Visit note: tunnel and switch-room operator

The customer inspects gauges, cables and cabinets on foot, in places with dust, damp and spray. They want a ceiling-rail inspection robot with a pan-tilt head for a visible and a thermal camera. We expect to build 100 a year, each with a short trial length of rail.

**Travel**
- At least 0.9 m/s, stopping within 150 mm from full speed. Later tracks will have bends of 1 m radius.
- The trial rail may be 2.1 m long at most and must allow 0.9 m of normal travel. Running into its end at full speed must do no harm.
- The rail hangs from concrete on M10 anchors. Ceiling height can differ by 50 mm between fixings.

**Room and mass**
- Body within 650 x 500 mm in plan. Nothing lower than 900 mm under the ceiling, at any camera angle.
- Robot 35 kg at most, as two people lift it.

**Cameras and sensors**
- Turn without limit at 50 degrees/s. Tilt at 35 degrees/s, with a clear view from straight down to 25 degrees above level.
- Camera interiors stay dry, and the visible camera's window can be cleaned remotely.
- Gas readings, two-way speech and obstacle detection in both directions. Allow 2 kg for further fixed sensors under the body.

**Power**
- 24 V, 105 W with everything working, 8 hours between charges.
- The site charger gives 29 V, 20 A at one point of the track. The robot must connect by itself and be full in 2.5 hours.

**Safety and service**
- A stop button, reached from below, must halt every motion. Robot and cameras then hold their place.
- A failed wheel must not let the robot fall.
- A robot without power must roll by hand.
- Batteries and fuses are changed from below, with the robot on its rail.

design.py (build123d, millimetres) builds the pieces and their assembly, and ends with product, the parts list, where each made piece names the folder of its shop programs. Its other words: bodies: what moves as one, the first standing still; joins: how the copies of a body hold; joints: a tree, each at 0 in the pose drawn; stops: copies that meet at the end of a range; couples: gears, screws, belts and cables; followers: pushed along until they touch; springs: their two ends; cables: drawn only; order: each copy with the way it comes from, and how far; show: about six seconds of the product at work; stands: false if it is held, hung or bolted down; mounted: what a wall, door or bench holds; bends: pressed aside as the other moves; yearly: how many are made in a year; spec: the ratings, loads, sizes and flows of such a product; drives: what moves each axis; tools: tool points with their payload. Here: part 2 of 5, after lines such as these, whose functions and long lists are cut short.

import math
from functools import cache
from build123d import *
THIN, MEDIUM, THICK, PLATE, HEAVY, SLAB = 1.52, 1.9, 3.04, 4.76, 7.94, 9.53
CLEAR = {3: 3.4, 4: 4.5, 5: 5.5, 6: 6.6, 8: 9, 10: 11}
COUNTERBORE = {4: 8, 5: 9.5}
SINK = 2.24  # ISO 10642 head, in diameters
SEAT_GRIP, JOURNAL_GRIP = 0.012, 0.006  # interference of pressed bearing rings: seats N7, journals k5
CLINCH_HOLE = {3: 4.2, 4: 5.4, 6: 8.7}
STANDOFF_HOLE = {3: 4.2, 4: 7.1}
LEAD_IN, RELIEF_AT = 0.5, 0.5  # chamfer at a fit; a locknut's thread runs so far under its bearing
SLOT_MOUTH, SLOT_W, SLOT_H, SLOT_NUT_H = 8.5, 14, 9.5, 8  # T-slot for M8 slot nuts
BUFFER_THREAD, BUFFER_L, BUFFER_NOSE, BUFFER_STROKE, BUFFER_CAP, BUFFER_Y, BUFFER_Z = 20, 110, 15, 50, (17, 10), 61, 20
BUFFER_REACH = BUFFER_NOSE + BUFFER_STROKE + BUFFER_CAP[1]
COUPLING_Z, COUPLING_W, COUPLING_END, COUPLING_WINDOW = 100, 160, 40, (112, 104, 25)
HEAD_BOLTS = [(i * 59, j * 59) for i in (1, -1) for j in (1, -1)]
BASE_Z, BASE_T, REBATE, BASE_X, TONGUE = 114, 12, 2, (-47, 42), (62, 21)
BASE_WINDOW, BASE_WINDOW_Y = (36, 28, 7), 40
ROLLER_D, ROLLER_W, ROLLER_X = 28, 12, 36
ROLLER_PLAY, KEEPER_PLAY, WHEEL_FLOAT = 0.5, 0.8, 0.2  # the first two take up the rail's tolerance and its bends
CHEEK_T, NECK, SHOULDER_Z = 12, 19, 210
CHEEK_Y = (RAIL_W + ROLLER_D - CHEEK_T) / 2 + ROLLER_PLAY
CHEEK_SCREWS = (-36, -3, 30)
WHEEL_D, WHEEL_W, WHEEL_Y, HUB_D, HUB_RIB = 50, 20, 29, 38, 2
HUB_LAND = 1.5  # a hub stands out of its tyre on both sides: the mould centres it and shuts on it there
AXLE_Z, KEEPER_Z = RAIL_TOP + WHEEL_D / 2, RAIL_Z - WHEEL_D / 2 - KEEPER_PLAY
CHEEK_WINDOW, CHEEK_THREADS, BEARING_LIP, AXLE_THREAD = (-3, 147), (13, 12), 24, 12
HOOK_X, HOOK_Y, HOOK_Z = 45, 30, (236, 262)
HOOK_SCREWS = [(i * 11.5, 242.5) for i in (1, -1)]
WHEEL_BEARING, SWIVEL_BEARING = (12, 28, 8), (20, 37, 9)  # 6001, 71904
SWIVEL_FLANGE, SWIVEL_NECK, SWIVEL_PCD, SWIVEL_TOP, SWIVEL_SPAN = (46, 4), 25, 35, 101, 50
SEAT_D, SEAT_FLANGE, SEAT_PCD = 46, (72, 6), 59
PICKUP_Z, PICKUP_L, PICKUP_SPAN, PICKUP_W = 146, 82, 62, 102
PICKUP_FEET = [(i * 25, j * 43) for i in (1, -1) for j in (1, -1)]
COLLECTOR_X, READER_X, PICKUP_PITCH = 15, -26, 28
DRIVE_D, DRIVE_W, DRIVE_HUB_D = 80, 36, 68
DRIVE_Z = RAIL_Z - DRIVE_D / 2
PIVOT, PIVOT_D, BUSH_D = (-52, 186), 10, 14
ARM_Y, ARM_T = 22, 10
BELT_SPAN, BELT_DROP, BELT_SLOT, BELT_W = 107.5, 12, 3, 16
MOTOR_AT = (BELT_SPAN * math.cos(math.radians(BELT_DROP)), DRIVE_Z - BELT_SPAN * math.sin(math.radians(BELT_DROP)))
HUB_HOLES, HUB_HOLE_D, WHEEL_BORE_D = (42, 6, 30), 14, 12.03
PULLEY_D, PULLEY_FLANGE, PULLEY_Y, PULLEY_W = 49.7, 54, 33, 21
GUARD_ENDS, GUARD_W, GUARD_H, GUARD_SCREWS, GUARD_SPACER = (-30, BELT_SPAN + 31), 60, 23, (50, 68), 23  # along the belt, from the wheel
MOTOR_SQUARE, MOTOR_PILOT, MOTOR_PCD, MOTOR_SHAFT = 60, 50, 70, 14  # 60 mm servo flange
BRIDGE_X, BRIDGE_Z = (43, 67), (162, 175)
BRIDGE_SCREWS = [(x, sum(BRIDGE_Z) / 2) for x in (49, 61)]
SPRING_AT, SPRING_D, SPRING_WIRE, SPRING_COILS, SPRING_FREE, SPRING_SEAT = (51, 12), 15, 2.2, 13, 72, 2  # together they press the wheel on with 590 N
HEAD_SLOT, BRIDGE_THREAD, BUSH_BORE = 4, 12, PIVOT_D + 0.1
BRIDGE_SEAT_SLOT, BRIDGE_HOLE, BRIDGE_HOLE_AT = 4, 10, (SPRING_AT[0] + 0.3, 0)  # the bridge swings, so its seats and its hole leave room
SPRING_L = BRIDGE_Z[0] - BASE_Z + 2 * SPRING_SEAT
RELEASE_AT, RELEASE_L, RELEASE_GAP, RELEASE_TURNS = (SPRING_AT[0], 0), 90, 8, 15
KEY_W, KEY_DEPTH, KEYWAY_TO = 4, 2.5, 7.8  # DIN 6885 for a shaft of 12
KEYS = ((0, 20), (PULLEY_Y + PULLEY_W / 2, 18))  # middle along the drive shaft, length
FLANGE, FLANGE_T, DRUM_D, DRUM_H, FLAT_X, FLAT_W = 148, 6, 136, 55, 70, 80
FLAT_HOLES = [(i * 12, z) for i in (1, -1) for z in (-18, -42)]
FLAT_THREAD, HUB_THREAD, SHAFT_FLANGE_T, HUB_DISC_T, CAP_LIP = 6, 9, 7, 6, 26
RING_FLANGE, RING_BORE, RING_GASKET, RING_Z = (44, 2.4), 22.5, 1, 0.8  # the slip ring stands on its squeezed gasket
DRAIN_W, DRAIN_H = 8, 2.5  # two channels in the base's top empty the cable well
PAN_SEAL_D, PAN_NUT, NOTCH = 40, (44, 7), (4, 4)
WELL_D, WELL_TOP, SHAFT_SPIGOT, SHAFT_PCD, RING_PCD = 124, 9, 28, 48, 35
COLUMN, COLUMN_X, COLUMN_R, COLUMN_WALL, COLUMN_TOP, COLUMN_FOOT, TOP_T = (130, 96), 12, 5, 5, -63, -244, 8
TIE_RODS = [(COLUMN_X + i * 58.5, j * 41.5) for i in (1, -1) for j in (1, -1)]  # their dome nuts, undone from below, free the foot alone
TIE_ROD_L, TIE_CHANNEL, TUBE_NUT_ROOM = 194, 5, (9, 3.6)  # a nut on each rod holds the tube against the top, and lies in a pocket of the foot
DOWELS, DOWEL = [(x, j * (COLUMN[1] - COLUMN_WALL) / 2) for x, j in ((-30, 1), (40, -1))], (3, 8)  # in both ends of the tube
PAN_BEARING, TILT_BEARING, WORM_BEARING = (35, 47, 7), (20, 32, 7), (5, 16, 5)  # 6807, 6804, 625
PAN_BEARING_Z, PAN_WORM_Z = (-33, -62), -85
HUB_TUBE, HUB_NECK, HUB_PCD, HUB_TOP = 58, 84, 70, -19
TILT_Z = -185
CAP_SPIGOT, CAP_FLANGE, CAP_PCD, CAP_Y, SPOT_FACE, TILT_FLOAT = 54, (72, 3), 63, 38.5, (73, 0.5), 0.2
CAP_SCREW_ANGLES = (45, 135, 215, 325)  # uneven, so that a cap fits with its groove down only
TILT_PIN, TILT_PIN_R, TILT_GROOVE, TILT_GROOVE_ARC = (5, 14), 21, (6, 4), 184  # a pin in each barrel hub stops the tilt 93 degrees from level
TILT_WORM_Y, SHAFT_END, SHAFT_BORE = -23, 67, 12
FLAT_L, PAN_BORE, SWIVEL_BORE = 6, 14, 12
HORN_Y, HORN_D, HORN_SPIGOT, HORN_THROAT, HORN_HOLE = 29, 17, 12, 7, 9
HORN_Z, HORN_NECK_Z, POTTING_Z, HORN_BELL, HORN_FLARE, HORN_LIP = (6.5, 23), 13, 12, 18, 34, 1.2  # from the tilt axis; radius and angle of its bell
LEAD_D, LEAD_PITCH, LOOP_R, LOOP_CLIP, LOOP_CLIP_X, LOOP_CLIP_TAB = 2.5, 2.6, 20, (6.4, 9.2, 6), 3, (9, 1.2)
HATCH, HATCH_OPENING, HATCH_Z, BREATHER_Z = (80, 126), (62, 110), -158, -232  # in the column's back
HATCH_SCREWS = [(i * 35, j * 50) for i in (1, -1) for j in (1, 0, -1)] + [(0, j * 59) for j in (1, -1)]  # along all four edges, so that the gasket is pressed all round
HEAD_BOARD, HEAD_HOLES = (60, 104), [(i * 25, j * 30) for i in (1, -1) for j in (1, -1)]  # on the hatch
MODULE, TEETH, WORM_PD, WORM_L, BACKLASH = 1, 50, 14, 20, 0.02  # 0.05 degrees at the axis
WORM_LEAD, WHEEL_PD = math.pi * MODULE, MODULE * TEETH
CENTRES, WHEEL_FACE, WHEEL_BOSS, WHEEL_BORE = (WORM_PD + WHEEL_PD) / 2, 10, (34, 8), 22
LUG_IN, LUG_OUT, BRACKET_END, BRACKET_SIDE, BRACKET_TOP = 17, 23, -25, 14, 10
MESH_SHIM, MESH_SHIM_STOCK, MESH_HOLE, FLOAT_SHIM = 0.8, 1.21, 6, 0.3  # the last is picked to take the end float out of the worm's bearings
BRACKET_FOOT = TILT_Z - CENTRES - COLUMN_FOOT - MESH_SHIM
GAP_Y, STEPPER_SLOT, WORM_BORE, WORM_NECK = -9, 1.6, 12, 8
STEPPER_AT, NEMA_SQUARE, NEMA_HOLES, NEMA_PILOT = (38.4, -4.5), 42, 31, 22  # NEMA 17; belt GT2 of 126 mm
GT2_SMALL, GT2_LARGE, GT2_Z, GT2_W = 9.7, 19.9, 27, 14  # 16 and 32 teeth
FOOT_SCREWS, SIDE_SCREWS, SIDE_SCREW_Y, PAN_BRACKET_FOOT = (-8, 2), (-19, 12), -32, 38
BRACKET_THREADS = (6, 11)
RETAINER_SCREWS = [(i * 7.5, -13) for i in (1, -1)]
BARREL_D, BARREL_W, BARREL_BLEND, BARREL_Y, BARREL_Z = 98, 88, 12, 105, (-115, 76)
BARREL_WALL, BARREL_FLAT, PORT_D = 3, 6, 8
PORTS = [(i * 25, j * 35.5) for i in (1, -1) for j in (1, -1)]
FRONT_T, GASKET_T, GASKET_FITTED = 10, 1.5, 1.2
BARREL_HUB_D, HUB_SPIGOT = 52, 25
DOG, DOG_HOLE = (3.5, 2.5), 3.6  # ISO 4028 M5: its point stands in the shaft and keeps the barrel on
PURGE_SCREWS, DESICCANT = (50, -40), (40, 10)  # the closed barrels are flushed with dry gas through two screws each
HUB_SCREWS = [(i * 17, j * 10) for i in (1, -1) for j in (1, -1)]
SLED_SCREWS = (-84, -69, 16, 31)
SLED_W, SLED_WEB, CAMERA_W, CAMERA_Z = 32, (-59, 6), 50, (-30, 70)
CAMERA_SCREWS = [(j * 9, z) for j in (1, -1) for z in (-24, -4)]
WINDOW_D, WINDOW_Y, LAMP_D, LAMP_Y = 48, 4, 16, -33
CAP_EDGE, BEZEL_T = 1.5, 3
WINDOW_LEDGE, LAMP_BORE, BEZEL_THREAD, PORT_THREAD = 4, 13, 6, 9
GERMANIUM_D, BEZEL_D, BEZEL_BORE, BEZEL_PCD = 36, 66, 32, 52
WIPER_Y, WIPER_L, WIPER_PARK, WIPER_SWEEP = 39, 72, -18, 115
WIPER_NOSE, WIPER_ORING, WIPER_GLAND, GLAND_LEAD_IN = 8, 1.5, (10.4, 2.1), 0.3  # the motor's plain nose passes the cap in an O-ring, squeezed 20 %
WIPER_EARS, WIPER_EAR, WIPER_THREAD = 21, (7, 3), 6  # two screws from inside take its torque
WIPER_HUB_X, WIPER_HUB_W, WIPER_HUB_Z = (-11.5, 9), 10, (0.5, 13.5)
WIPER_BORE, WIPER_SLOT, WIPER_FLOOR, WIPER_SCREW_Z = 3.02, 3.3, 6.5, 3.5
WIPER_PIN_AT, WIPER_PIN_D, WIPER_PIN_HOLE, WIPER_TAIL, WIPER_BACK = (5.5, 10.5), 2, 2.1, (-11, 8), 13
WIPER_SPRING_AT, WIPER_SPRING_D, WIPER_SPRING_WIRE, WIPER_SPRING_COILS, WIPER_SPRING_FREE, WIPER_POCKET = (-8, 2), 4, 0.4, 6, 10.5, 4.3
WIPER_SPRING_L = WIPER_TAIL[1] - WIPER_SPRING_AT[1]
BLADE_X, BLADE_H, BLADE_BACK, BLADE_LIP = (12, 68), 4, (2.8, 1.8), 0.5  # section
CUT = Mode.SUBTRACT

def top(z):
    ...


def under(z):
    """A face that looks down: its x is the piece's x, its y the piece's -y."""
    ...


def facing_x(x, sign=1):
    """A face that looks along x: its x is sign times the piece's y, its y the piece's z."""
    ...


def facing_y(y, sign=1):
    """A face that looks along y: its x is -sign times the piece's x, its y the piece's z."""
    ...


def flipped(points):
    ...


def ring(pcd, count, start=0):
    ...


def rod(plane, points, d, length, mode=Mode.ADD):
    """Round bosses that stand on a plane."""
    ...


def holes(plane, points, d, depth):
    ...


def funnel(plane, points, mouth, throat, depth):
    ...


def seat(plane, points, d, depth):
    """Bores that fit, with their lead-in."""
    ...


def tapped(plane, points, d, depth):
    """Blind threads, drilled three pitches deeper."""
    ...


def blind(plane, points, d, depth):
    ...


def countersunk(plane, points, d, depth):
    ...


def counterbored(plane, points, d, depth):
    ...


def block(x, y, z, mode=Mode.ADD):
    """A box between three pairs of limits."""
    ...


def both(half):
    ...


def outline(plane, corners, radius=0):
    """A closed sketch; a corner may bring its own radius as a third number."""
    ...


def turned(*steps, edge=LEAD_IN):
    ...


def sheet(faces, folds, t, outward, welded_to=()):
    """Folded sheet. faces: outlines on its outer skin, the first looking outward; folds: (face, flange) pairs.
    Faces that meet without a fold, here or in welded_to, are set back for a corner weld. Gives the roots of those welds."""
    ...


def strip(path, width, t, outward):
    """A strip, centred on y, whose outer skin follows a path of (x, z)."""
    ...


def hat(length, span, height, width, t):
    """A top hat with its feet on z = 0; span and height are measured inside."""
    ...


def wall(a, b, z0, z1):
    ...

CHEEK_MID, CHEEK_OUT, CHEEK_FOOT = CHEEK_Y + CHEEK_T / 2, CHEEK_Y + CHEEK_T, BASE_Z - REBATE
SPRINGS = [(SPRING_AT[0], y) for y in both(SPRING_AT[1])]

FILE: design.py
WHEEL_BEARING_Z = (WHEEL_W - 2 * WHEEL_BEARING[2] - HUB_RIB, WHEEL_W - WHEEL_BEARING[2])


@cache
def make_bogie_base():
    """Its top is z = 0. The cheeks stand in its two rebates."""
    half = [(BASE_X[0], CHEEK_OUT, 3), (BASE_X[1], CHEEK_OUT, 3), (BASE_X[1], TONGUE[1], 7), (*TONGUE, 5)]
    with BuildPart() as base:
        extrude(outline(Plane.XY, half + [(x, -y, r) for x, y, r in half[::-1]]), BASE_T, dir=(0, 0, -1))
        for s in (1, -1):
            block(BASE_X, (s * CHEEK_Y, s * CHEEK_OUT), (-REBATE, 0), CUT)
        with BuildSketch(), Locations(*((0, y) for y in both(BASE_WINDOW_Y))):
            RectangleRounded(*BASE_WINDOW)
        extrude(amount=-BASE_T, mode=CUT)
        seat(top(0), [(0, 0)], SWIVEL_NECK, BASE_T)
        holes(top(0), ring(SWIVEL_PCD, 4, 45) + PICKUP_FEET, 4, BASE_T)
        holes(top(0), SPRINGS, SPRING_D + 1, SPRING_SEAT)
        holes(top(0), SPRINGS, 5, BASE_T)
        holes(top(0), [RELEASE_AT], 6, BASE_T)
        counterbored(under(-BASE_T), [(x, y) for y in both(CHEEK_MID) for x in CHEEK_SCREWS], 5, BASE_T)
    return base.part


@cache
def make_bogie_cheek():
    """Drawn flat: y is the height on the robot. One shape serves both sides."""
    rear, front = PIVOT[0] - 12, ROLLER_X + ROLLER_D / 2
    corners = [(BASE_X[0] + 2, CHEEK_FOOT, 0), (BASE_X[1] - 2, CHEEK_FOOT, 0), (BASE_X[1] - 2, 172, 20), (front, 192, 10), (front, SHOULDER_Z, 2), (NECK, SHOULDER_Z, 3.5),
               (NECK, AXLE_Z + 13, 12), (-NECK, AXLE_Z + 13, 12), (-NECK, SHOULDER_Z, 3.5), (rear, SHOULDER_Z, 6), (rear, 174, 10), (BASE_X[0] + 2, 150, 20)]
    with BuildPart() as cheek:
        extrude(outline(Plane.XY, corners), CHEEK_T / 2, both=True)
        with BuildSketch(), Locations(CHEEK_WINDOW):
            RectangleRounded(56, 30, 8)
        extrude(amount=CHEEK_T, both=True, mode=CUT)
        for face, spots in ((top(CHEEK_T / 2), list), (under(-CHEEK_T / 2), flipped)):
            seat(face, spots([(0, AXLE_Z), (0, KEEPER_Z), PIVOT]), PIVOT_D, CHEEK_T)
        holes(top(CHEEK_T / 2), HOOK_SCREWS, 5, CHEEK_T)
        tapped(facing_y(CHEEK_FOOT, -1), [(x, 0) for x in CHEEK_SCREWS], 5, CHEEK_THREADS[0])
        tapped(facing_y(SHOULDER_Z), ring(2 * ROLLER_X, 2), 6, CHEEK_THREADS[1])
    return cheek.part


@cache
def make_safety_hook():
    """Its web lies on the cheek; both fingers reach over the rail. y is up."""
    reach, height = CHEEK_OUT - HOOK_Y, HOOK_Z[1] - HOOK_Z[0]
    middle = sum(HOOK_Z) / 2
    with BuildPart() as hook:
        strip([(-HOOK_X, -reach), (-HOOK_X, THICK), (HOOK_X, THICK), (HOOK_X, -reach)], height, THICK, (-1, 0, 0))
        holes(top(THICK), [(x, z - middle) for x, z in HOOK_SCREWS], CLEAR[5], THICK)
        with BuildSketch(), Locations((0, AXLE_Z - middle + 5)):
            SlotOverall(28, 18, rotation=90)
        extrude(amount=THICK, mode=CUT)
    return hook.part


@cache
def make_wheel_hub():
    """The rib between its bearings holds it both ways; its rim is knurled for the tyre."""
    outside, rib, low, high = WHEEL_BEARING[1] - SEAT_GRIP, WHEEL_BEARING_Z[1], -HUB_LAND, WHEEL_W + HUB_LAND
    with BuildPart() as hub:
        turned((outside, low), (HUB_D, low, 0.3), (HUB_D, high, 0.3), (outside, high), (outside, rib), (BEARING_LIP, rib, 0), (BEARING_LIP, rib - HUB_RIB, 0), (outside, rib - HUB_RIB))
    return hub.part


def tyre(bore, d, z0, z1):
    with BuildPart() as part:
        turned((bore, z0), (d, z0, 1), (d, z1, 1), (bore, z1), edge=0)
    return part.part


@cache
def make_wheel_tyre():
    return tyre(HUB_D, WHEEL_D, 0, WHEEL_W)


AXLE_COLLAR, AXLE_TIP = CHEEK_Y - WHEEL_Y - WHEEL_W, WHEEL_BEARING_Z[0] - WHEEL_FLOAT


@cache
def make_wheel_axle():
    """z = 0 lies on the cheek's inner face. One washer clamps it to the cheek; the other seats on its tip and leaves the bearings their float."""
    bore, tip, end = WHEEL_BEARING[0] - 0.01, WHEEL_Y + AXLE_TIP - CHEEK_Y, CHEEK_T - 0.5
    with BuildPart() as axle:
        turned((0, tip), (bore, tip), (bore, -AXLE_COLLAR), (16, -AXLE_COLLAR), (16, 0), (PIVOT_D - 0.02, 0), (PIVOT_D - 0.02, end), (0, end))
        for face in (top(end), under(tip)):
            tapped(face, [(0, 0)], 5, AXLE_THREAD)
    return axle.part


SWIVEL_FOOT = SWIVEL_TOP - SWIVEL_SPAN
SWIVEL_RELIEF, PAN_RELIEF = (1.6, 2), (2.4, 2.5)  # of the fine threads: under their diameter, wide


@cache
def make_swivel_shaft():
    """Its thread M20 x 1 takes the locknut that preloads the bearings."""
    bore, crown, relief = SWIVEL_BEARING[0], BASE_Z + SWIVEL_FLANGE[1], SWIVEL_FOOT + RELIEF_AT
    with BuildPart() as shaft:
        turned((SWIVEL_BORE, SWIVEL_FOOT - 8), (bore, SWIVEL_FOOT - 8, 0.7), (bore, relief, 0), (bore - SWIVEL_RELIEF[0], relief), (bore - SWIVEL_RELIEF[0], relief + SWIVEL_RELIEF[1]),
               (bore + JOURNAL_GRIP, relief + SWIVEL_RELIEF[1], 0), (bore + JOURNAL_GRIP, SWIVEL_TOP), (SWIVEL_NECK - 0.04, SWIVEL_TOP), (SWIVEL_NECK - 0.04, BASE_Z), (SWIVEL_FLANGE[0], BASE_Z), (SWIVEL_FLANGE[0], crown), (SWIVEL_BORE, crown))
        countersunk(top(crown), ring(SWIVEL_PCD, 4, 45), 4, SWIVEL_FLANGE[1])
    return shaft.part


@cache
def make_swivel_housing():
    outside, width, face = SWIVEL_BEARING[1] - SEAT_GRIP, SWIVEL_BEARING[2], COUPLING_Z - SLAB
    with BuildPart() as housing:
        turned((outside, SWIVEL_FOOT), (SEAT_D, SWIVEL_FOOT), (SEAT_D, face - SEAT_FLANGE[1]), (SEAT_FLANGE[0], face - SEAT_FLANGE[1]), (SEAT_FLANGE[0], face), (SEAT_D, face), (SEAT_D, SWIVEL_TOP),
               (outside, SWIVEL_TOP), (outside, SWIVEL_TOP - width), (outside - 4, SWIVEL_TOP - width, 0), (outside - 4, SWIVEL_FOOT + width, 0), (outside, SWIVEL_FOOT + width))
        holes(top(face), ring(SEAT_PCD, 4, 45), CLEAR[5], SEAT_FLANGE[1])
    return housing.part


PICKUP_SCREWS = [(x, y) for x in (COLLECTOR_X, READER_X) for y in both(PICKUP_PITCH / 2)]


@cache
def make_pickup_bracket():
    """It stands across the idle bogie, so its x is the bogie's y."""
    height = PICKUP_Z - BASE_Z
    with BuildPart() as part:
        hat(PICKUP_W, PICKUP_SPAN, height - THIN, PICKUP_L, THIN)
        holes(top(THIN), [(y, -x) for x, y in PICKUP_FEET], CLEAR[4], THIN)
        holes(top(height), [(y, -x) for x, y in PICKUP_SCREWS], CLEAR[4], THIN)
        with BuildSketch(top(height)), Locations((0, 7)):  # for both leads
            SlotOverall(34, 13, rotation=90)
        extrude(amount=-THIN, mode=CUT)
    return part.part


# ------------------------------------------------------------------ travel drive
# The arm's plates are drawn flat, y being the height on the robot and z = 0 their inner face.
ARM_NOSE = [(BRIDGE_X[1] + 2, BRIDGE_Z[1], 5), (-25, PIVOT[1] + 11), (PIVOT[0] - 11, PIVOT[1] + 11), (PIVOT[0] - 11, 178), (-14, 141)]
GEARBOX_SCREWS = [(MOTOR_AT[0] + x, MOTOR_AT[1] + y) for x, y in ring(MOTOR_PCD, 4, 45)]
GUARD_POSTS = [(s * math.cos(math.radians(BELT_DROP)), DRIVE_Z - s * math.sin(math.radians(BELT_DROP))) for s in GUARD_SCREWS]


def arm_plate(corners, side):
    """side: 1 if the plate lies on +z of its inner face, -1 if on -z."""
    inner, outer = (under(0), top(ARM_T)) if side > 0 else (top(0), under(-ARM_T))
    on_inner, on_outer = (flipped, list) if side > 0 else (list, flipped)
    extrude(outline(Plane.XY, corners, 8), ARM_T, dir=(0, 0, side))
    seat(inner, on_inner([(0, DRIVE_Z)]), WHEEL_BEARING[1], WHEEL_BEARING[2])
    holes(inner, on_inner([(0, DRIVE_Z)]), BEARING_LIP, ARM_T)
    holes(inner, on_inner([PIVOT]), BUSH_D, ARM_T)
    funnel(outer, on_outer([PIVOT]), BUSH_D + 2 * LEAD_IN, BUSH_D, LEAD_IN)
    counterbored(outer, on_outer(BRIDGE_SCREWS), 5, ARM_T)


@cache
def make_arm_plate():
    with BuildPart() as plate:
        arm_plate(ARM_NOSE + [(18, 141), (52, BRIDGE_Z[0]), (BRIDGE_X[1] + 2, BRIDGE_Z[0], 5)], 1)
    return plate.part


@cache
def make_motor_plate():
    """The gearbox slides in its slots to tension the belt. Its top is kept low, to stay under the deck when the arm has risen."""
    x, z, half = *MOTOR_AT, MOTOR_SQUARE / 2 + 4
    with BuildPart() as plate:
        arm_plate([ARM_NOSE[0][:2], *ARM_NOSE[1:], (x - half - 12, 128), (x - half, z - half, 5), (x + half, z - half, 5), (x + half, z + half - 2, 5)], -1)
        with BuildSketch():
            with Locations(MOTOR_AT):
                SlotCenterToCenter(BELT_SLOT, MOTOR_PILOT + 0.2, rotation=-BELT_DROP)
            with Locations(*GEARBOX_SCREWS):
                SlotCenterToCenter(BELT_SLOT, CLEAR[5], rotation=-BELT_DROP)
        extrude(amount=-ARM_T, mode=CUT)
        with BuildSketch(top(-ARM_T)), Locations(*GEARBOX_SCREWS):
            SlotCenterToCenter(BELT_SLOT, COUNTERBORE[5], rotation=-BELT_DROP)
        extrude(amount=HEAD_SLOT, mode=CUT)
        holes(top(0), GUARD_POSTS, 4, ARM_T)
    return plate.part


@cache
def make_belt_guard():
    """x runs along the belt. It is open at the wheel's end, and slides out from behind the cheek."""
    (rear, front), half = GUARD_ENDS, GUARD_W / 2
    plan = [(rear, -half), (front, -half), (front, half), (rear, half)]
    with BuildPart() as guard:
        sheet([[(*p, 0) for p in plan], *(wall(a, b, 0, GUARD_H) for a, b in zip(plan, plan[1:]))], [(0, k) for k in (1, 2, 3)], THIN, (0, 0, -1))
        holes(top(THIN), [(s, 0) for s in GUARD_SCREWS], CLEAR[4], THIN)
    return guard.part


@cache
def make_spring_bridge():
    with BuildPart() as bridge:
        block(BRIDGE_X, both(ARM_Y), BRIDGE_Z)
        with BuildSketch(under(BRIDGE_Z[0])), Locations(*SPRINGS):
            SlotCenterToCenter(BRIDGE_SEAT_SLOT, SPRING_D + 1)
        extrude(amount=-SPRING_SEAT, mode=CUT)
        holes(top(BRIDGE_Z[1]), [BRIDGE_HOLE_AT], BRIDGE_HOLE, BRIDGE_Z[1] - BRIDGE_Z[0])
        for s in (1, -1):
            tapped(facing_y(s * ARM_Y, s), [(-s * x, z) for x, z in BRIDGE_SCREWS], 5, BRIDGE_THREAD)
    return bridge.part


def coil_spring(d, wire, length):
    with BuildPart() as spring:
        turned((d - 2 * wire, 0), (d, 0), (d, length), (d - 2 * wire, length), edge=0)
    return spring.part


@cache
def make_drive_spring():
    return coil_spring(SPRING_D, SPRING_WIRE, SPRING_L)


CLIP_GROOVE, CLIP_T, CLIP_SLOT, CLIP_AT = 8, 1, 1.1, CHEEK_OUT + 0.3  # DIN 6799


PIN_D = PIVOT_D - 0.04


def pivot_pin_outline(stock=0):
    """stock: what is left on the diameter for grinding."""
    d, end = PIN_D + stock, CLIP_AT + 4
    half = [(d, CLIP_AT, 0), (CLIP_GROOVE, CLIP_AT), (CLIP_GROOVE, CLIP_AT + CLIP_SLOT), (d, CLIP_AT + CLIP_SLOT, 0), (d, end), (0, end)]
    return half + [(s[0], -s[1], *s[2:]) for s in half[::-1]]


@cache
def make_pivot_pin():
    with BuildPart() as pin:
        turned(*pivot_pin_outline())
    return pin.part


@cache
def make_pivot_bush():
    """Pressed into an arm plate up to z = 0; its long collar keeps the arm in the middle of the bogie."""
    collar = CHEEK_Y - ARM_Y - ARM_T - 0.3
    with BuildPart() as bush:
        turned((BUSH_BORE, -ARM_T + 0.5), (BUSH_D + 0.06, -ARM_T + 0.5), (BUSH_D + 0.06, 0), (18, 0), (18, collar), (BUSH_BORE, collar))
    return bush.part


@cache
def make_drive_hub():
    """Its two bosses bear on the inner rings of the bearings; its rim is knurled for the tyre."""
    bore, half = WHEEL_BORE_D, DRIVE_W / 2 + HUB_LAND
    with BuildPart() as hub:
        turned((bore, -ARM_Y, 0.3), (17, -ARM_Y, 0.3), (17, -half), (DRIVE_HUB_D, -half, 0.3), (DRIVE_HUB_D, half, 0.3), (17, half), (17, ARM_Y, 0.3), (bore, ARM_Y, 0.3))
        holes(top(half), ring(*HUB_HOLES), HUB_HOLE_D, 2 * half)
        block((0, KEYWAY_TO), both(KEY_W / 2), both(ARM_Y), CUT)
    return hub.part


@cache
def make_drive_tyre():
    return tyre(DRIVE_HUB_D, DRIVE_D, -DRIVE_W / 2, DRIVE_W / 2)


@cache
def make_drive_shaft():
    d, width = WHEEL_BEARING[0] + JOURNAL_GRIP, WHEEL_BEARING[2]
    head, end = -ARM_Y - width, PULLEY_Y + PULLEY_W
    with BuildPart() as shaft:
        turned((0, head - 4), (16, head - 4), (16, head), (d, head), (d, end), (0, end))
        with BuildSketch(facing_x(WHEEL_BEARING[0] / 2 - KEY_DEPTH)):
            for middle, length in KEYS:
                with Locations((0, middle)):
                    SlotOverall(length, KEY_W, rotation=90)
        extrude(amount=KEY_W, mode=CUT)
    return shaft.part


# ------------------------------------------------------------------ pan unit
DRAIN_L = (FLANGE - RING_FLANGE[0]) / 2
DRAIN_R = (RING_FLANGE[0] + DRAIN_W + DRAIN_L) / 2  # each channel starts at the slip ring's gasket, and runs out at the edge


@cache
def make_pan_base():
    with BuildPart() as base:
        with BuildSketch():
            RectangleRounded(FLANGE, FLANGE, 4)
        extrude(amount=-FLANGE_T)
        with BuildSketch() as drum:
            Circle(DRUM_D / 2)
            Rectangle(FLAT_X, FLAT_W, align=(Align.MAX, Align.CENTER))
            fillet([v for v in drum.vertices() if abs(v.X + FLAT_X) < 0.01], 2)
            fillet([v for v in drum.vertices() if -FLAT_X + 5 < v.X < 0], 10)
        extrude(amount=-DRUM_H)
        holes(under(-DRUM_H), [(0, 0)], WELL_D, DRUM_H - WELL_TOP)
        seat(under(-WELL_TOP), [(0, 0)], SHAFT_SPIGOT, WELL_TOP)
        counterbored(top(0), ring(SHAFT_PCD, 4, 45), 4, WELL_TOP)
        holes(top(0), ring(RING_PCD, 3), 3, WELL_TOP)
        holes(top(0), HEAD_BOLTS, CLEAR[6], FLANGE_T)
        tapped(facing_x(-FLAT_X, -1), FLAT_HOLES, 3, FLAT_THREAD)
        with BuildSketch(), PolarLocations(DRAIN_R, 2, angular_range=180):
            SlotCenterToCenter(DRAIN_L, DRAIN_W)
        extrude(amount=-DRAIN_H, mode=CUT)
    return base.part


WHEEL_TOP = PAN_WORM_Z + WHEEL_FACE / 2 + WHEEL_BOSS[1]
SET_SCREW_Z = WHEEL_FACE / 2 + WHEEL_BOSS[1] / 2  # from the middle of the wheel's teeth
WHEEL_FLAT = WHEEL_BORE / 2 - 0.8


@cache
def make_pan_shaft():
    """Fixed to the base. The slip ring sits in its bore; its thread M35 x 1.5 takes the locknut."""
    d, _, width = PAN_BEARING
    shoulder, relief, end = PAN_BEARING_Z[0] + width, PAN_BEARING_Z[1] + RELIEF_AT, PAN_WORM_Z - WHEEL_FACE / 2
    with BuildPart() as shaft:
        turned((PAN_BORE, end), (WHEEL_BORE - 0.03, end), (WHEEL_BORE - 0.03, WHEEL_TOP), (d, WHEEL_TOP, 1), (d, relief, 0),
               (d - PAN_RELIEF[0], relief), (d - PAN_RELIEF[0], relief + PAN_RELIEF[1]), (d + JOURNAL_GRIP, relief + PAN_RELIEF[1], 0),
               (d + JOURNAL_GRIP, shoulder), (38, shoulder, 0.3), (38, shoulder + 1), (PAN_SEAL_D, shoulder + 1), (PAN_SEAL_D, -WELL_TOP - SHAFT_FLANGE_T),
               (58, -WELL_TOP - SHAFT_FLANGE_T), (58, -WELL_TOP), (SHAFT_SPIGOT - 0.04, -WELL_TOP), (SHAFT_SPIGOT - 0.04, -3), (RING_BORE, -3), (RING_BORE, -42), (PAN_BORE, -42, 0))
        holes(top(-WELL_TOP), ring(SHAFT_PCD, 4, 45), 4, SHAFT_FLANGE_T)
        block((WHEEL_FLAT, WHEEL_BORE), both(WHEEL_BORE), [PAN_WORM_Z + SET_SCREW_Z + z for z in both(FLAT_L / 2)], CUT)
    return shaft.part


def pan_locknut_outline(bore):
    d, height = PAN_NUT
    return [(bore, 0, 0), (38, 0, 0), (38, 0.6), (d, 0.6, 0), (d, height, 0), (bore, height, 0)]


@cache
def make_pan_locknut():
    """M35 x 1.5, slim enough for the hub's bore. It sets the bearings and is fixed with thread lock; the worm wheel under it keeps it captive."""
    with BuildPart() as nut:
        turned(*pan_locknut_outline(PAN_BEARING[0]))
        holes(top(PAN_NUT[1]), ring(PAN_NUT[0], 4), *NOTCH)
    return nut.part


@cache
def make_slip_ring_gasket():
    with BuildPart() as gasket:
        with BuildSketch():
            Circle(RING_FLANGE[0] / 2)
            Circle(RING_BORE / 2, mode=CUT)
            with Locations(*ring(RING_PCD, 3)):
                Circle(CLEAR[3] / 2, mode=CUT)
        extrude(amount=RING_GASKET)
    return gasket.part


@cache
def make_pan_hub():
    """Turns with the column; its disc closes the base from below."""
    d, width = PAN_BEARING[1] - SEAT_GRIP, PAN_BEARING[2]
    upper, lower = PAN_BEARING_Z[0], PAN_BEARING_Z[1] + width
    with BuildPart() as hub:
        turned((d, COLUMN_TOP - 4), (HUB_TUBE - 0.05, COLUMN_TOP - 4), (HUB_TUBE - 0.05, COLUMN_TOP), (HUB_NECK, COLUMN_TOP), (HUB_NECK, -DRUM_H), (WELL_D - 2, -DRUM_H), (WELL_D - 2, -DRUM_H + HUB_DISC_T),
               (HUB_TUBE, -DRUM_H + HUB_DISC_T), (HUB_TUBE, HUB_TOP), (d, HUB_TOP), (d, upper), (d - 4, upper, 0), (d - 4, lower, 0), (d, lower))
        tapped(under(COLUMN_TOP), ring(HUB_PCD, 6), 4, HUB_THREAD)
    return hub.part


@cache
def column_outline():
    with BuildSketch() as sketch, Locations((COLUMN_X, 0)):
        RectangleRounded(*COLUMN, COLUMN_R)
    return sketch.sketch


@cache
def column_section():
    """The extruded tube, with an open channel for a tie rod in each corner."""
    with BuildSketch() as room:
        with Locations((COLUMN_X, 0)):
            Rectangle(COLUMN[0] - 2 * COLUMN_WALL, COLUMN[1] - 2 * COLUMN_WALL)
        with Locations(*TIE_RODS):
            RectangleRounded(9, 9, 3, mode=CUT)
            Circle(TIE_CHANNEL / 2)
        for x, y in TIE_RODS:
            with Locations((x, y)):
                Rectangle(8, 2, rotation=math.copysign(135 if x > 0 else 45, -y), align=(Align.MIN, Align.CENTER))
    return column_outline() - room.sketch


PAN_BRACKET_SCREWS = [(CENTRES - SIDE_SCREW_Y, z) for z in SIDE_SCREWS]
LOOP_CLIP_SCREW = (LOOP_CLIP_X, HORN_Y + LOOP_CLIP_TAB[0])


@cache
def make_column_top():
    with BuildPart() as plate:
        extrude(column_outline(), -TOP_T)
        seat(top(0), [(0, 0)], HUB_TUBE, TOP_T)
        countersunk(under(-TOP_T), ring(HUB_PCD, 6), 4, TOP_T)
        holes(top(0), TIE_RODS, 4, TOP_T)
        holes(top(0), PAN_BRACKET_SCREWS, 5, TOP_T)
        holes(top(0), [LOOP_CLIP_SCREW], 3, TOP_T)
        blind(under(-TOP_T), flipped(DOWELS), DOWEL[0] + 0.1, DOWEL[1] / 2 + 1)
    return plate.part


CAP_SEAT, COLUMN_BACK = COLUMN[1] / 2 - SPOT_FACE[1], COLUMN_X + COLUMN[0] / 2
CAP_SCREWS = [ring(CAP_PCD, 1, angle)[0] for angle in CAP_SCREW_ANGLES]
HATCH_SEAT = facing_x(COLUMN_BACK).shift_origin((COLUMN_BACK, 0, HATCH_Z - TILT_Z))


@cache
def make_column_tube():
    """z = 0 is the tilt axis. Its ends and spot faces are milled: they set the worm's mesh and the shaft's float."""
    foot, head = COLUMN_FOOT - TILT_Z, COLUMN_TOP - TOP_T - TILT_Z
    with BuildPart() as tube:
        extrude(top(foot) * column_section(), head - foot, dir=(0, 0, 1))
        for s in (1, -1):
            holes(facing_y(s * COLUMN[1] / 2, s), [(0, 0)], *SPOT_FACE)
            seat(facing_y(s * CAP_SEAT, s), [(0, 0)], CAP_SPIGOT, COLUMN_WALL)
            holes(facing_y(s * CAP_SEAT, s), CAP_SCREWS, 3, COLUMN_WALL)
        with BuildSketch(HATCH_SEAT):
            RectangleRounded(*HATCH_OPENING, 4)
        extrude(amount=-COLUMN_WALL, mode=CUT)
        holes(HATCH_SEAT, HATCH_SCREWS, 3, COLUMN_WALL)
        holes(HATCH_SEAT, [(0, BREATHER_Z - HATCH_Z)], 8, COLUMN_WALL)
        for end, points in ((under(foot), flipped(DOWELS)), (top(head), DOWELS)):
            blind(end, points, DOWEL[0], DOWEL[1] / 2 + 1)
    return tube.part


TILT_BRACKET_SCREWS = [(z, TILT_WORM_Y) for z in FOOT_SCREWS]


@cache
def make_column_foot():
    with BuildPart() as plate:
        extrude(column_outline(), -HEAVY)
        countersunk(under(-HEAVY), flipped(TILT_BRACKET_SCREWS), 4, HEAVY)
        holes(top(0), TIE_RODS, CLEAR[4], HEAVY)
        holes(top(0), TIE_RODS, *TUBE_NUT_ROOM)
        blind(top(0), DOWELS, DOWEL[0] + 0.1, DOWEL[1] / 2 + 1)
    return plate.part


@cache
def make_hatch():
    """z = 0 is its outer face; the head board stands on the inner one."""
    with BuildPart() as hatch:
        with BuildSketch():
            RectangleRounded(*HATCH, 6)
        extrude(amount=THICK)
        holes(top(THICK), HATCH_SCREWS, CLEAR[3], THICK)
        holes(top(THICK), HEAD_HOLES, STANDOFF_HOLE[3], THICK)
    return hatch.part

@cache
def make_hatch_gasket():
    with BuildPart() as gasket:
        with BuildSketch():
            RectangleRounded(*HATCH, 6)
            RectangleRounded(*HATCH_OPENING, 4, mode=CUT)
            with Locations(*HATCH_SCREWS):
                Circle(CLEAR[3] / 2, mode=CUT)
        extrude(amount=GASKET_T)
    return gasket.part


# ------------------------------------------------------------------ worm drive
STEPPER_SCREWS = [(STEPPER_AT[0] + x, STEPPER_AT[1] + y) for x in both(NEMA_HOLES / 2) for y in both(NEMA_HOLES / 2)]


def worm_bracket(foot):
    """The motor slides in slots to tension the belt."""
    x, y, half = *STEPPER_AT, NEMA_SQUARE / 2
    _, d, width = WORM_BEARING
    body = [(-BRACKET_SIDE, BRACKET_TOP), (-BRACKET_SIDE, -foot)]
    step = [(BRACKET_SIDE, -foot), (BRACKET_SIDE, -BRACKET_FOOT, 3.3)] if foot > BRACKET_FOOT else []
    web = [(x + half, -BRACKET_FOOT, 2), (x + half, y + half, 2), (x - half, y + half, 2), (x - half, BRACKET_TOP, 3.3)]
    block(both(BRACKET_SIDE), (-foot, BRACKET_TOP), (BRACKET_END, LUG_IN))
    extrude(outline(top(LUG_IN), body + step + web), LUG_OUT - LUG_IN, dir=(0, 0, 1))
    block(both(BRACKET_SIDE), (GAP_Y, BRACKET_TOP), both(LUG_IN), CUT)  # room for the worm and its wheel
    seat(top(LUG_OUT), [(0, 0)], d, LUG_OUT + LUG_IN + width)
    holes(top(LUG_OUT), [(0, 0)], WORM_BORE, LUG_OUT - BRACKET_END)
    with BuildSketch(top(LUG_IN)) as slots:
        with Locations(STEPPER_AT):
            SlotCenterToCenter(STEPPER_SLOT, NEMA_PILOT + 0.2)
        with Locations(*STEPPER_SCREWS):
            SlotCenterToCenter(STEPPER_SLOT, CLEAR[3])
    extrude(slots.sketch, LUG_OUT - LUG_IN, mode=CUT)
    tapped(top(LUG_OUT), RETAINER_SCREWS, 3, BRACKET_THREADS[0])


@cache
def make_worm_bracket():
    """The tilt's: it stands on its foot."""
    with BuildPart() as bracket:
        worm_bracket(BRACKET_FOOT)
        tapped(facing_y(-BRACKET_FOOT, -1), [(0, z) for z in FOOT_SCREWS], 4, BRACKET_THREADS[1])
    return bracket.part


@cache
def make_pan_worm_bracket():
    """It hangs by its side, and its foot reaches past the motor."""
    with BuildPart() as bracket:
        worm_bracket(PAN_BRACKET_FOOT)
        holes(facing_x(BRACKET_SIDE), [(SIDE_SCREW_Y, z) for z in SIDE_SCREWS], MESH_HOLE, 2 * BRACKET_SIDE)
    return bracket.part


@cache
def make_mesh_shim():
    """Drawn as ground for the nominal centres; its x runs along the worm."""
    with BuildPart() as shim:
        with BuildSketch():
            with Locations(((BRACKET_END + LUG_OUT) / 2, 0)):
                RectangleRounded(LUG_OUT - BRACKET_END, 2 * BRACKET_SIDE, 2)
            with Locations(*((x, 0) for x in FOOT_SCREWS)):
                Circle(CLEAR[4] / 2, mode=CUT)
        extrude(amount=MESH_SHIM)
    return shim.part


@cache
def make_bearing_retainer():
    with BuildPart() as part:
        extrude(outline(Plane.XY, [(-12.5, -18), (12.5, -18), (12.5, 10), (-12.5, 10)], 3), THICK, dir=(0, 0, 1))
        holes(top(THICK), [(0, 0)], WORM_BORE, THICK)
        holes(top(THICK), RETAINER_SCREWS, CLEAR[3], THICK)
    return part.part


WORM_TIP, WORM_ROOT = WORM_BEARING[1] - 0.2, WORM_PD - 2.5 * MODULE  # it goes in through the bearing's seat
WORM_SHOULDER = LUG_OUT - FLOAT_SHIM - WORM_BEARING[2]
FLANK = math.tan(math.radians(20))
WORM_GAP = WORM_LEAD / 2 + BACKLASH - 2.5 * MODULE * FLANK  # width of the groove at its root
PULLEY_FLAT = WORM_BEARING[0] / 2 - 0.5


def worm_blank(stock=0):
    """stock: what is left on the journals' diameter for grinding."""
    d, width = WORM_BEARING[0] + JOURNAL_GRIP + stock, WORM_BEARING[2]
    return [(0, -LUG_IN - width), (d, -LUG_IN - width, 0.3), (d, -LUG_IN), (WORM_NECK, -LUG_IN, 0.3), (WORM_NECK, -WORM_L / 2), (WORM_TIP, -WORM_L / 2, 2.6), (WORM_TIP, WORM_L / 2, 2.6),
            (WORM_NECK, WORM_L / 2), (WORM_NECK, WORM_SHOULDER, 0.3), (d, WORM_SHOULDER), (d, GT2_Z + GT2_W, 0.3), (0, GT2_Z + GT2_W)]


@cache
def make_worm():
    """One right-hand start, hardened and polished, that runs in a tacky worm-gear grease; its groove passes +x at z = 0."""
    end, mouth = GT2_Z + GT2_W, WORM_GAP / 2 + (WORM_TIP + 1 - WORM_ROOT) / 2 * FLANK
    with BuildPart() as groove:
        section = outline(Plane.XZ, [(WORM_ROOT / 2, -WORM_GAP / 2), (WORM_TIP / 2 + 0.5, -mouth), (WORM_TIP / 2 + 0.5, mouth), (WORM_ROOT / 2, WORM_GAP / 2)])
        with BuildLine() as turn:
            Helix(WORM_LEAD, WORM_LEAD, WORM_ROOT / 2)
        sweep(section, turn.line, is_frenet=True)
    with BuildPart() as worm:
        turned(*worm_blank())
        for k in range(-4, 4):
            add(Pos(0, 0, k * WORM_LEAD) * groove.part, mode=CUT)
        block((PULLEY_FLAT, WORM_NECK), both(WORM_NECK), (end - FLAT_L, end), CUT)
    return worm.part


def flank_point(z, height, side, turn):
    """The point of a tooth, in the plane z, that the worm's flank touches at that height over its axis."""
    r, rise = math.hypot(height, z), WORM_LEAD / (2 * math.pi)
    flank = rise * math.atan2(z, height) + side * (WORM_LEAD / 4 + (r - WORM_PD / 2) * FLANK)
    touch = (WORM_PD / 2 - height) / (side * FLANK * height / r - rise * z / r ** 2)
    return Vector(CENTRES - height, touch, z).rotate(Axis.Z, turn - math.degrees(2 * (touch - flank) / WHEEL_PD))


def tooth_outline(z):
    """The teeth that wrap the worm, cut at z; one points along +x."""
    root, tip = math.sqrt((WORM_PD / 2 + 1.5 * MODULE) ** 2 - z ** 2), WORM_PD / 2 - (1.3 if z else 0.9) * MODULE
    with BuildLine() as rim:
        for k in range(TEETH):
            rise, fall = ([flank_point(z, height, side, 360 * k / TEETH) for height in (root, (root + tip) / 2, tip)] for side in (-1, 1))
            ThreePointArc(*rise)
            Line(rise[2], fall[2])
            ThreePointArc(*fall[::-1])
            Line(fall[0], flank_point(z, root, -1, 360 * (k + 1) / TEETH))
    return Face(rim.wire())


@cache
def make_worm_wheel():
    """A catalogue wheel with a throat and a finished bore. z = 0 is the middle of its right-hand teeth; the set screw lies along +x."""
    half = WHEEL_FACE / 2
    faces = [tooth_outline(k * half / 2) for k in range(-2, 3)]
    with BuildPart() as wheel:
        loft(faces)
        turned((0, half), (WHEEL_BOSS[0], half, 0), (WHEEL_BOSS[0], half + WHEEL_BOSS[1]), (0, half + WHEEL_BOSS[1]))
        for face in (top(half + WHEEL_BOSS[1]), under(-half)):
            seat(face, [(0, 0)], WHEEL_BORE, WHEEL_FACE + WHEEL_BOSS[1])
        holes(facing_x(WHEEL_BOSS[0] / 2), [(0, SET_SCREW_Z)], 4, WHEEL_BOSS[0] / 2)
    return wheel.part


# ------------------------------------------------------------------ tilt unit and barrels
CAP_FACE = CAP_SEAT + CAP_FLANGE[1]
HUB_FACE = BARREL_Y - BARREL_W / 2
BARREL_HUB_T = HUB_FACE - CAP_FACE - 1
HUB_MIDDLE, HUB_FLAT = HUB_FACE - BARREL_HUB_T / 2, TILT_BEARING[0] / 2 - 0.8
TILT_FLATS = [(-HUB_MIDDLE, HUB_FLAT), (HUB_MIDDLE, HUB_FLAT), (SET_SCREW_Z - TILT_WORM_Y, WHEEL_FLAT)]


@cache
def make_tilt_shaft():
    """z points to the near barrel. The leads enter by the horn's seat; seat and flats face +x."""
    d, wheel = TILT_BEARING[0], -TILT_WORM_Y
    with BuildPart() as shaft:
        turned((SHAFT_BORE, -SHAFT_END), (d, -SHAFT_END), (d, TILT_FLOAT - CAP_Y), (23.5, TILT_FLOAT - CAP_Y, 0.3), (23.5, wheel - WHEEL_FACE / 2, 0), (WHEEL_BORE - 0.03, wheel - WHEEL_FACE / 2),
               (WHEEL_BORE - 0.03, CAP_Y, 0.3), (d, CAP_Y), (d, SHAFT_END), (SHAFT_BORE, SHAFT_END))
        rod(facing_x(0), [(0, -HORN_Y)], HORN_HOLE, d, CUT)
        rod(facing_x(HORN_Z[0]), [(0, -HORN_Y)], HORN_SPIGOT, d, CUT)
        for middle, flat in TILT_FLATS:
            block((flat, d), both(d), (middle - FLAT_L / 2, middle + FLAT_L / 2), CUT)
        for s in (1, -1):
            holes(facing_y(s * d / 2, s), [(0, s * HUB_MIDDLE)], DOG_HOLE, d / 2)
    return shaft.part


@cache
def horn_section():
    """Its bell has the radius that the leads may bend to."""
    (foot, mouth), spigot, flare = HORN_Z, HORN_SPIGOT / 2 - 0.03, math.radians(HORN_FLARE)
    knee = POTTING_Z + HORN_BELL * math.tan(flare / 2)
    outside = [(spigot - LEAD_IN, foot), (spigot, foot + LEAD_IN), (spigot, HORN_NECK_Z), (HORN_D / 2, mouth - 3), (HORN_D / 2, mouth - 0.3), (HORN_D / 2 - 0.3, mouth)]
    bell = [(HORN_THROAT / 2 + (mouth - knee) * math.tan(flare), mouth, HORN_LIP), (HORN_THROAT / 2, knee, HORN_BELL), (HORN_THROAT / 2, foot)]
    return outline(Plane.XZ, outside + bell)


@cache
def make_cable_horn():
    """Bonded into the tilt shaft, whose axis is z = 0."""
    with BuildPart() as horn:
        revolve(horn_section(), Axis.Z)
    return horn.part


@cache
def make_bearing_cap():
    """z is the distance from the column's middle: the bearing goes in from inside, the lip seal from outside."""
    d, width = TILT_BEARING[1] - SEAT_GRIP, TILT_BEARING[2]
    side, lip = CAP_SEAT, CAP_Y + width
    with BuildPart() as cap:
        turned((d, CAP_Y), (CAP_SPIGOT - 0.05, CAP_Y), (CAP_SPIGOT - 0.05, side), (CAP_FLANGE[0], side, 0.3), (CAP_FLANGE[0], CAP_FACE), (28, CAP_FACE), (28, lip + 1), (CAP_LIP, lip + 1, 0), (CAP_LIP, lip, 0), (d, lip))
        countersunk(top(CAP_FACE), CAP_SCREWS, 3, CAP_FLANGE[1])
        with BuildSketch(top(CAP_FACE)):
            with BuildLine() as middle:
                CenterArc((0, 0), TILT_PIN_R, 270 - TILT_GROOVE_ARC / 2, TILT_GROOVE_ARC)
            SlotArc(middle.line.edge(), TILT_GROOVE[0])
        extrude(amount=-TILT_GROOVE[1], mode=CUT)
    return cap.part


@cache
def make_barrel_hub():
    """z = 0 lies on the barrel, and its spigot passes the wall. The screw along +y clamps it on the shaft's flat; the one along +x has the dog point."""
    bore = TILT_BEARING[0] + 0.03
    with BuildPart() as hub:
        turned((bore, -BARREL_FLAT), (HUB_SPIGOT - 0.1, -BARREL_FLAT), (HUB_SPIGOT - 0.1, 0), (BARREL_HUB_D, 0), (BARREL_HUB_D, BARREL_HUB_T), (bore, BARREL_HUB_T))
        countersunk(top(BARREL_HUB_T), HUB_SCREWS, 4, BARREL_HUB_T)
        holes(top(BARREL_HUB_T), [(0, -TILT_PIN_R)], TILT_PIN[0], BARREL_HUB_T)
        for side in (facing_y, facing_x):
            holes(side(BARREL_HUB_D / 2), [(0, BARREL_HUB_T / 2)], 5, BARREL_HUB_D / 2)
    return hub.part


@cache
def barrel_outline():
    with BuildSketch() as sketch:
        Circle(BARREL_D / 2)
        Rectangle(BARREL_W, BARREL_D + 1, mode=Mode.INTERSECT)
        fillet(sketch.vertices(), BARREL_BLEND)
    return sketch.sketch


@cache
def barrel_section():
    """The extruded tube: thicker at the flats, with four lobes for the caps' screws."""
    with BuildSketch() as room:
        Circle(BARREL_D / 2 - BARREL_WALL)
        Rectangle(BARREL_W - 2 * BARREL_FLAT, BARREL_D, mode=Mode.INTERSECT)
        with Locations(*PORTS):
            Circle(PORT_D / 2, mode=CUT)
        fillet([v for v in room.vertices() if abs(v.Y) > PORTS[0][1] - PORT_D and abs(Vector(v).length - BARREL_D / 2 + BARREL_WALL) < 0.01], 1)
    return barrel_outline() - room.sketch


LOBE = Vector(*PORTS[1])  # the purge screws go through the lower outer one
PURGE_FACE, PURGE_DEPTH = Plane(LOBE.normalized() * BARREL_D / 2, (0, 0, 1), LOBE), BARREL_D / 2 - LOBE.length + PORT_D / 2 + 0.5


@cache
def make_barrel():
    with BuildPart() as tube:
        extrude(top(BARREL_Z[0]) * barrel_section(), BARREL_Z[1] - BARREL_Z[0], dir=(0, 0, 1))
        for end in (top(BARREL_Z[1]), under(BARREL_Z[0])):
            tapped(end, PORTS, 3, PORT_THREAD)
        inner, outer = facing_x(-BARREL_W / 2, -1), facing_x(BARREL_W / 2)
        holes(inner, [(0, 0)], HUB_SPIGOT, BARREL_FLAT)
        holes(inner, [(y, z) for z, y in HUB_SCREWS], 4, BARREL_FLAT)
        countersunk(outer, [(0, z) for z in SLED_SCREWS], 3, BARREL_FLAT)
        holes(PURGE_FACE, [(z, 0) for z in PURGE_SCREWS], 3, PURGE_DEPTH)
    return tube.part


@cache
def make_barrel_gasket():
    with BuildPart() as gasket:
        with BuildSketch():
            add(barrel_section())
            with Locations(*PORTS):
                Circle(CLEAR[3] / 2, mode=CUT)
        extrude(amount=GASKET_T)
    return gasket.part


@cache
def make_rear_cap():
    with BuildPart() as cap:
        extrude(barrel_outline(), PLATE)
        countersunk(top(PLATE), PORTS, 3, PLATE)
    return cap.part


def front_cap():
    extrude(barrel_outline(), FRONT_T)
    chamfer(faces().sort_by(Axis.Z)[-1].edges(), CAP_EDGE)
    countersunk(top(FRONT_T), PORTS, 3, FRONT_T)


GLASS_T, BOND = 3, 0.5  # the windows lie in a bed of silicone
WIPER_SCREWS = [(x, WIPER_Y) for x in both(WIPER_EARS / 2)]


@cache
def make_camera_cap():
    with BuildPart() as cap:
        front_cap()
        holes(top(FRONT_T), [(0, WINDOW_Y)], WINDOW_D + 2 * BOND, GLASS_T)
        funnel(top(FRONT_T), [(0, WINDOW_Y)], WINDOW_D + 2 * (BOND + CAP_EDGE), WINDOW_D + 2 * BOND, CAP_EDGE)
        holes(top(FRONT_T), [(0, WINDOW_Y)], WINDOW_D - 2 * WINDOW_LEDGE, FRONT_T)
        seat(top(FRONT_T), [(0, LAMP_Y)], LAMP_D, GLASS_T)
        holes(top(FRONT_T), [(0, LAMP_Y)], LAMP_BORE, FRONT_T)
        holes(top(FRONT_T), [(0, WIPER_Y)], WIPER_NOSE + 0.1, FRONT_T)
        holes(under(0), [(0, -WIPER_Y)], *WIPER_GLAND)
        funnel(under(0), [(0, -WIPER_Y)], WIPER_GLAND[0] + 2 * GLAND_LEAD_IN, WIPER_GLAND[0], GLAND_LEAD_IN)
        tapped(under(0), flipped(WIPER_SCREWS), 3, WIPER_THREAD)
    return cap.part


@cache
def make_thermal_cap():
    with BuildPart() as cap:
        front_cap()
        holes(top(FRONT_T), [(0, 0)], GERMANIUM_D + 2 * BOND, GLASS_T + BOND)
        holes(top(FRONT_T), [(0, 0)], BEZEL_BORE - 2, FRONT_T)
        tapped(top(FRONT_T), ring(BEZEL_PCD, 3, 90), 3, BEZEL_THREAD)
    return cap.part


@cache
def make_window_bezel():
    with BuildPart() as bezel:
        turned((BEZEL_BORE, 0, 0), (BEZEL_D, 0, 0), (BEZEL_D, BEZEL_T, 1), (BEZEL_BORE, BEZEL_T, 2))
        countersunk(top(BEZEL_T), ring(BEZEL_PCD, 3, 90), 3, BEZEL_T)
    return bezel.part


SLED_FOOT = BARREL_W / 2 - BARREL_FLAT


@cache
def make_camera_sled():
    """A hat whose feet lie on the barrel's outer flat (z = 0); its x runs along the barrel."""
    depth, (rear, front) = SLED_FOOT - CAMERA_W / 2, SLED_WEB
    with BuildPart() as sled:
        strip([(SLED_SCREWS[0] - 7, 0), (rear, 0), (rear, depth - THIN), (front, depth - THIN), (front, 0), (SLED_SCREWS[-1] + 7, 0)], SLED_W, THIN, (0, 0, -1))
        holes(top(THIN), [(z, 0) for z in SLED_SCREWS], CLINCH_HOLE[3], THIN)
        holes(top(depth), [(z, y) for y, z in CAMERA_SCREWS], CLEAR[3], THIN)
    return sled.part


@cache
def make_wiper_hub():
    """The shaft's end comes up to the floor of its slot."""
    low, high = WIPER_HUB_Z
    with BuildPart() as hub:
        extrude(outline(top(low), [(x, s * y) for x, s in zip(WIPER_HUB_X, (1, -1)) for y in both(WIPER_HUB_W / 2)], 2), high - low, dir=(0, 0, 1))
        block(WIPER_HUB_X, both(WIPER_SLOT / 2), (WIPER_FLOOR, high), CUT)
        holes(top(high), [(WIPER_SPRING_AT[0], 0)], WIPER_POCKET, high - WIPER_SPRING_AT[1])
        holes(top(WIPER_FLOOR), [(0, 0)], WIPER_BORE, WIPER_FLOOR)
        holes(facing_y(-WIPER_HUB_W / 2, -1), [WIPER_PIN_AT], WIPER_PIN_D, WIPER_HUB_W)
        holes(facing_y(-WIPER_HUB_W / 2, -1), [(0, WIPER_SCREW_Z)], 2.5, WIPER_HUB_W / 2)
    return hub.part


@cache
def make_wiper_arm():
    """Drawn flat: y is the height over the cap."""
    (tail, under_tail), knee = WIPER_TAIL, WIPER_HUB_X[1] + 1
    corners = [(tail, under_tail, 0), (knee, under_tail, 1), (BLADE_X[0], BLADE_H, 0), (WIPER_L, BLADE_H, 1), (WIPER_L, BLADE_H + 4, 1), (knee, WIPER_BACK, 5), (tail, WIPER_BACK, 2)]
    with BuildPart() as arm:
        extrude(outline(Plane.XY, corners), THICK / 2, both=True)
        holes(top(THICK / 2), [WIPER_PIN_AT], WIPER_PIN_HOLE, THICK)
    return arm.part


@cache
def make_wiper_spring():
    return coil_spring(WIPER_SPRING_D, WIPER_SPRING_WIRE, WIPER_SPRING_L)


# ------------------------------------------------------------------ standard parts and bought units
ORIGIN = [(0, 0)]


def hexagon(z, flats, height, mode=Mode.ADD):
    with BuildSketch(top(z)) as sketch:
        RegularPolygon(flats / 2, 6, major_radius=False)
    extrude(sketch.sketch, height, mode=mode)


@cache
def make_screw(standard, d, length):
    key = {2.5: 2, 3: 2.5, 4: 3, 5: 4, 6: 5, 8: 6}[d]
    shank = [(0, -length), (d, -length, 0.1 * d)]
    with BuildPart() as screw:
        if standard == "ISO4762":
            head, crown = {3: 5.5, 4: 7, 5: 8.5, 6: 10, 8: 13}[d], d
            turned(*shank, (d, 0), (head, 0), (head, d, 0.1 * d), (0, d), edge=0)
        elif standard == "ISO7380":
            head, crown, key = 1.9 * d, 0.55 * d, 0.62 * d
            turned(*shank, (d, 0), (head, 0), (head, 0.08 * d), (1.7 * d, 0.23 * d), (1.25 * d, 0.43 * d), (0.78 * d, crown), (0, crown), edge=0)
        elif standard == "ISO10642":
            crown, key = 0, 0.62 * d
            turned(*shank, (d, (1 - SINK) * d / 2), (SINK * d, 0), (0, 0), edge=0)
        else:
            crown, key = 0, d / 2
            turned(*shank, (d, 0), (0, 0), edge=0)
        hexagon(crown, key, -0.4 * d, CUT)
    return screw.part


@cache
def make_nut(d, flats, height, flange=0):
    with BuildPart() as nut:
        hexagon(0, flats, height)
        if flange:
            rod(top(0), ORIGIN, flange, 0.15 * d)
        holes(top(height), ORIGIN, d, height)
    return nut.part


@cache
def make_lock_nut(d, flats, height):
    with BuildPart() as nut:
        hexagon(0, flats, height)
        turned((0, height), (0.94 * flats, height), (0.8 * flats, height + 1.8), (0, height + 1.8), edge=0)
        holes(top(height + 1.8), ORIGIN, d, height + 1.8)
    return nut.part


@cache
def make_dome_nut():
    with BuildPart() as nut:
        hexagon(0, 7, 3.2)
        turned((0, 3.2), (6.5, 3.2), (6.5, 4.8), (5.6, 6.4), (3.3, 7.6), (0, 8), edge=0)
        holes(under(0), ORIGIN, 4, 4.8)
    return nut.part


@cache
def make_dog_screw():
    with BuildPart() as screw:
        turned((0, -16), (DOG[0], -16, 0.3), (DOG[0], DOG[1] - 16), (5, DOG[1] - 16, 0.4), (5, 0), (0, 0), edge=0)
        hexagon(0, 2.5, -2, CUT)
    return screw.part


@cache
def make_spacer(length):
    with BuildPart() as spacer:
        hexagon(0, 7, length)
        rod(under(0), ORIGIN, 4, 8)
        holes(top(length), ORIGIN, 4, 9)
    return spacer.part


@cache
def make_ring(bore, d, z0, z1):
    with BuildPart() as part:
        turned((bore, z0), (d, z0), (d, z1), (bore, z1), edge=0)
    return part.part


@cache
def make_pin(d, z0, z1):
    with BuildPart() as pin:
        turned((0, z0), (d, z0), (d, z1), (0, z1), edge=0.06 * d)
    return pin.part


@cache
def make_stud(length):
    with BuildPart() as stud:
        turned((0, 0), (4, 0, 0), (4, length), (0, length))
    return stud.part


CLINCH_BODY = {3: (6.3, 1.5), 4: (7.9, 2), 6: (11, 4)}


@cache
def make_clinch_nut(d):
    body, height = CLINCH_BODY[d]
    with BuildPart() as nut:
        turned((d, -0.9), (CLINCH_HOLE[d], -0.9), (CLINCH_HOLE[d], 0), (body, 0), (body, height), (d, height), edge=0)
    return nut.part


@cache
def make_bearing_ring(size, outer):
    bore, d, width = size
    split = bore + 0.32 * (d - bore)
    with BuildPart() as part:
        if outer:
            turned((split + 0.2, 0), (d, 0, 0.3), (d, width, 0.3), (split + 0.2, width), edge=0)
        else:
            turned((bore, 0, 0.3), (split, 0), (split, width), (bore, width, 0.3), edge=0)
    return part.part


@cache
def make_lip_seal(bore, d, width):
    with BuildPart() as seal:
        turned((bore, 0), (d, 0, 0.3), (d, width), (d - 2, width), (d - 2, width / 2), (bore + 2, width / 2), (bore + 2, width), (bore, width), edge=0)
    return seal.part


@cache
def make_locknut(d, outside, height, face):
    """Slotted locknut; it bears on z = 0 with a narrow face that touches the inner ring only."""
    with BuildPart() as nut:
        turned((d, 0), (face, 0), (face, 0.6), (outside, 0.6), (outside, height), (d, height), edge=0)
        with PolarLocations(outside / 2, 4):
            Box(4, 4, 2 * height, mode=CUT)
    return nut.part


@cache
def make_e_clip():
    with BuildPart() as clip:
        turned((CLIP_GROOVE, 0), (16, 0), (16, CLIP_T), (CLIP_GROOVE, CLIP_T), edge=0)
        block((0, 9), both(3.5), (0, CLIP_T), CUT)
    return clip.part


@cache
def make_slot_nut():
    with BuildPart() as nut:
        block(both(10), both(SLOT_W / 2 - 0.6), (-SLOT_NUT_H, 0))
        holes(top(0), ORIGIN, 8, SLOT_NUT_H)
    return nut.part


PISTON = (14, -6, 5)


@cache
def make_buffer_body():
    """z = 0 lies on the end stop's face."""
    d, rear, front = PISTON
    with BuildPart() as body:
        turned((0, BUFFER_NOSE - BUFFER_L), (BUFFER_THREAD, BUFFER_NOSE - BUFFER_L, 1), (BUFFER_THREAD, BUFFER_NOSE, 1), (6.1, BUFFER_NOSE),
               (6.1, front), (d + 0.1, front), (d + 0.1, rear - BUFFER_STROKE), (0, rear - BUFFER_STROKE), edge=0)
    return body.part


@cache
def make_buffer_rod():
    (d, rear, front), cap = PISTON, BUFFER_REACH - BUFFER_CAP[1]
    with BuildPart() as plunger:
        turned((0, rear), (d, rear), (d, front), (6, front), (6, cap), (BUFFER_CAP[0], cap), (BUFFER_CAP[0], BUFFER_REACH, 1.5), (0, BUFFER_REACH), edge=0)
    return plunger.part
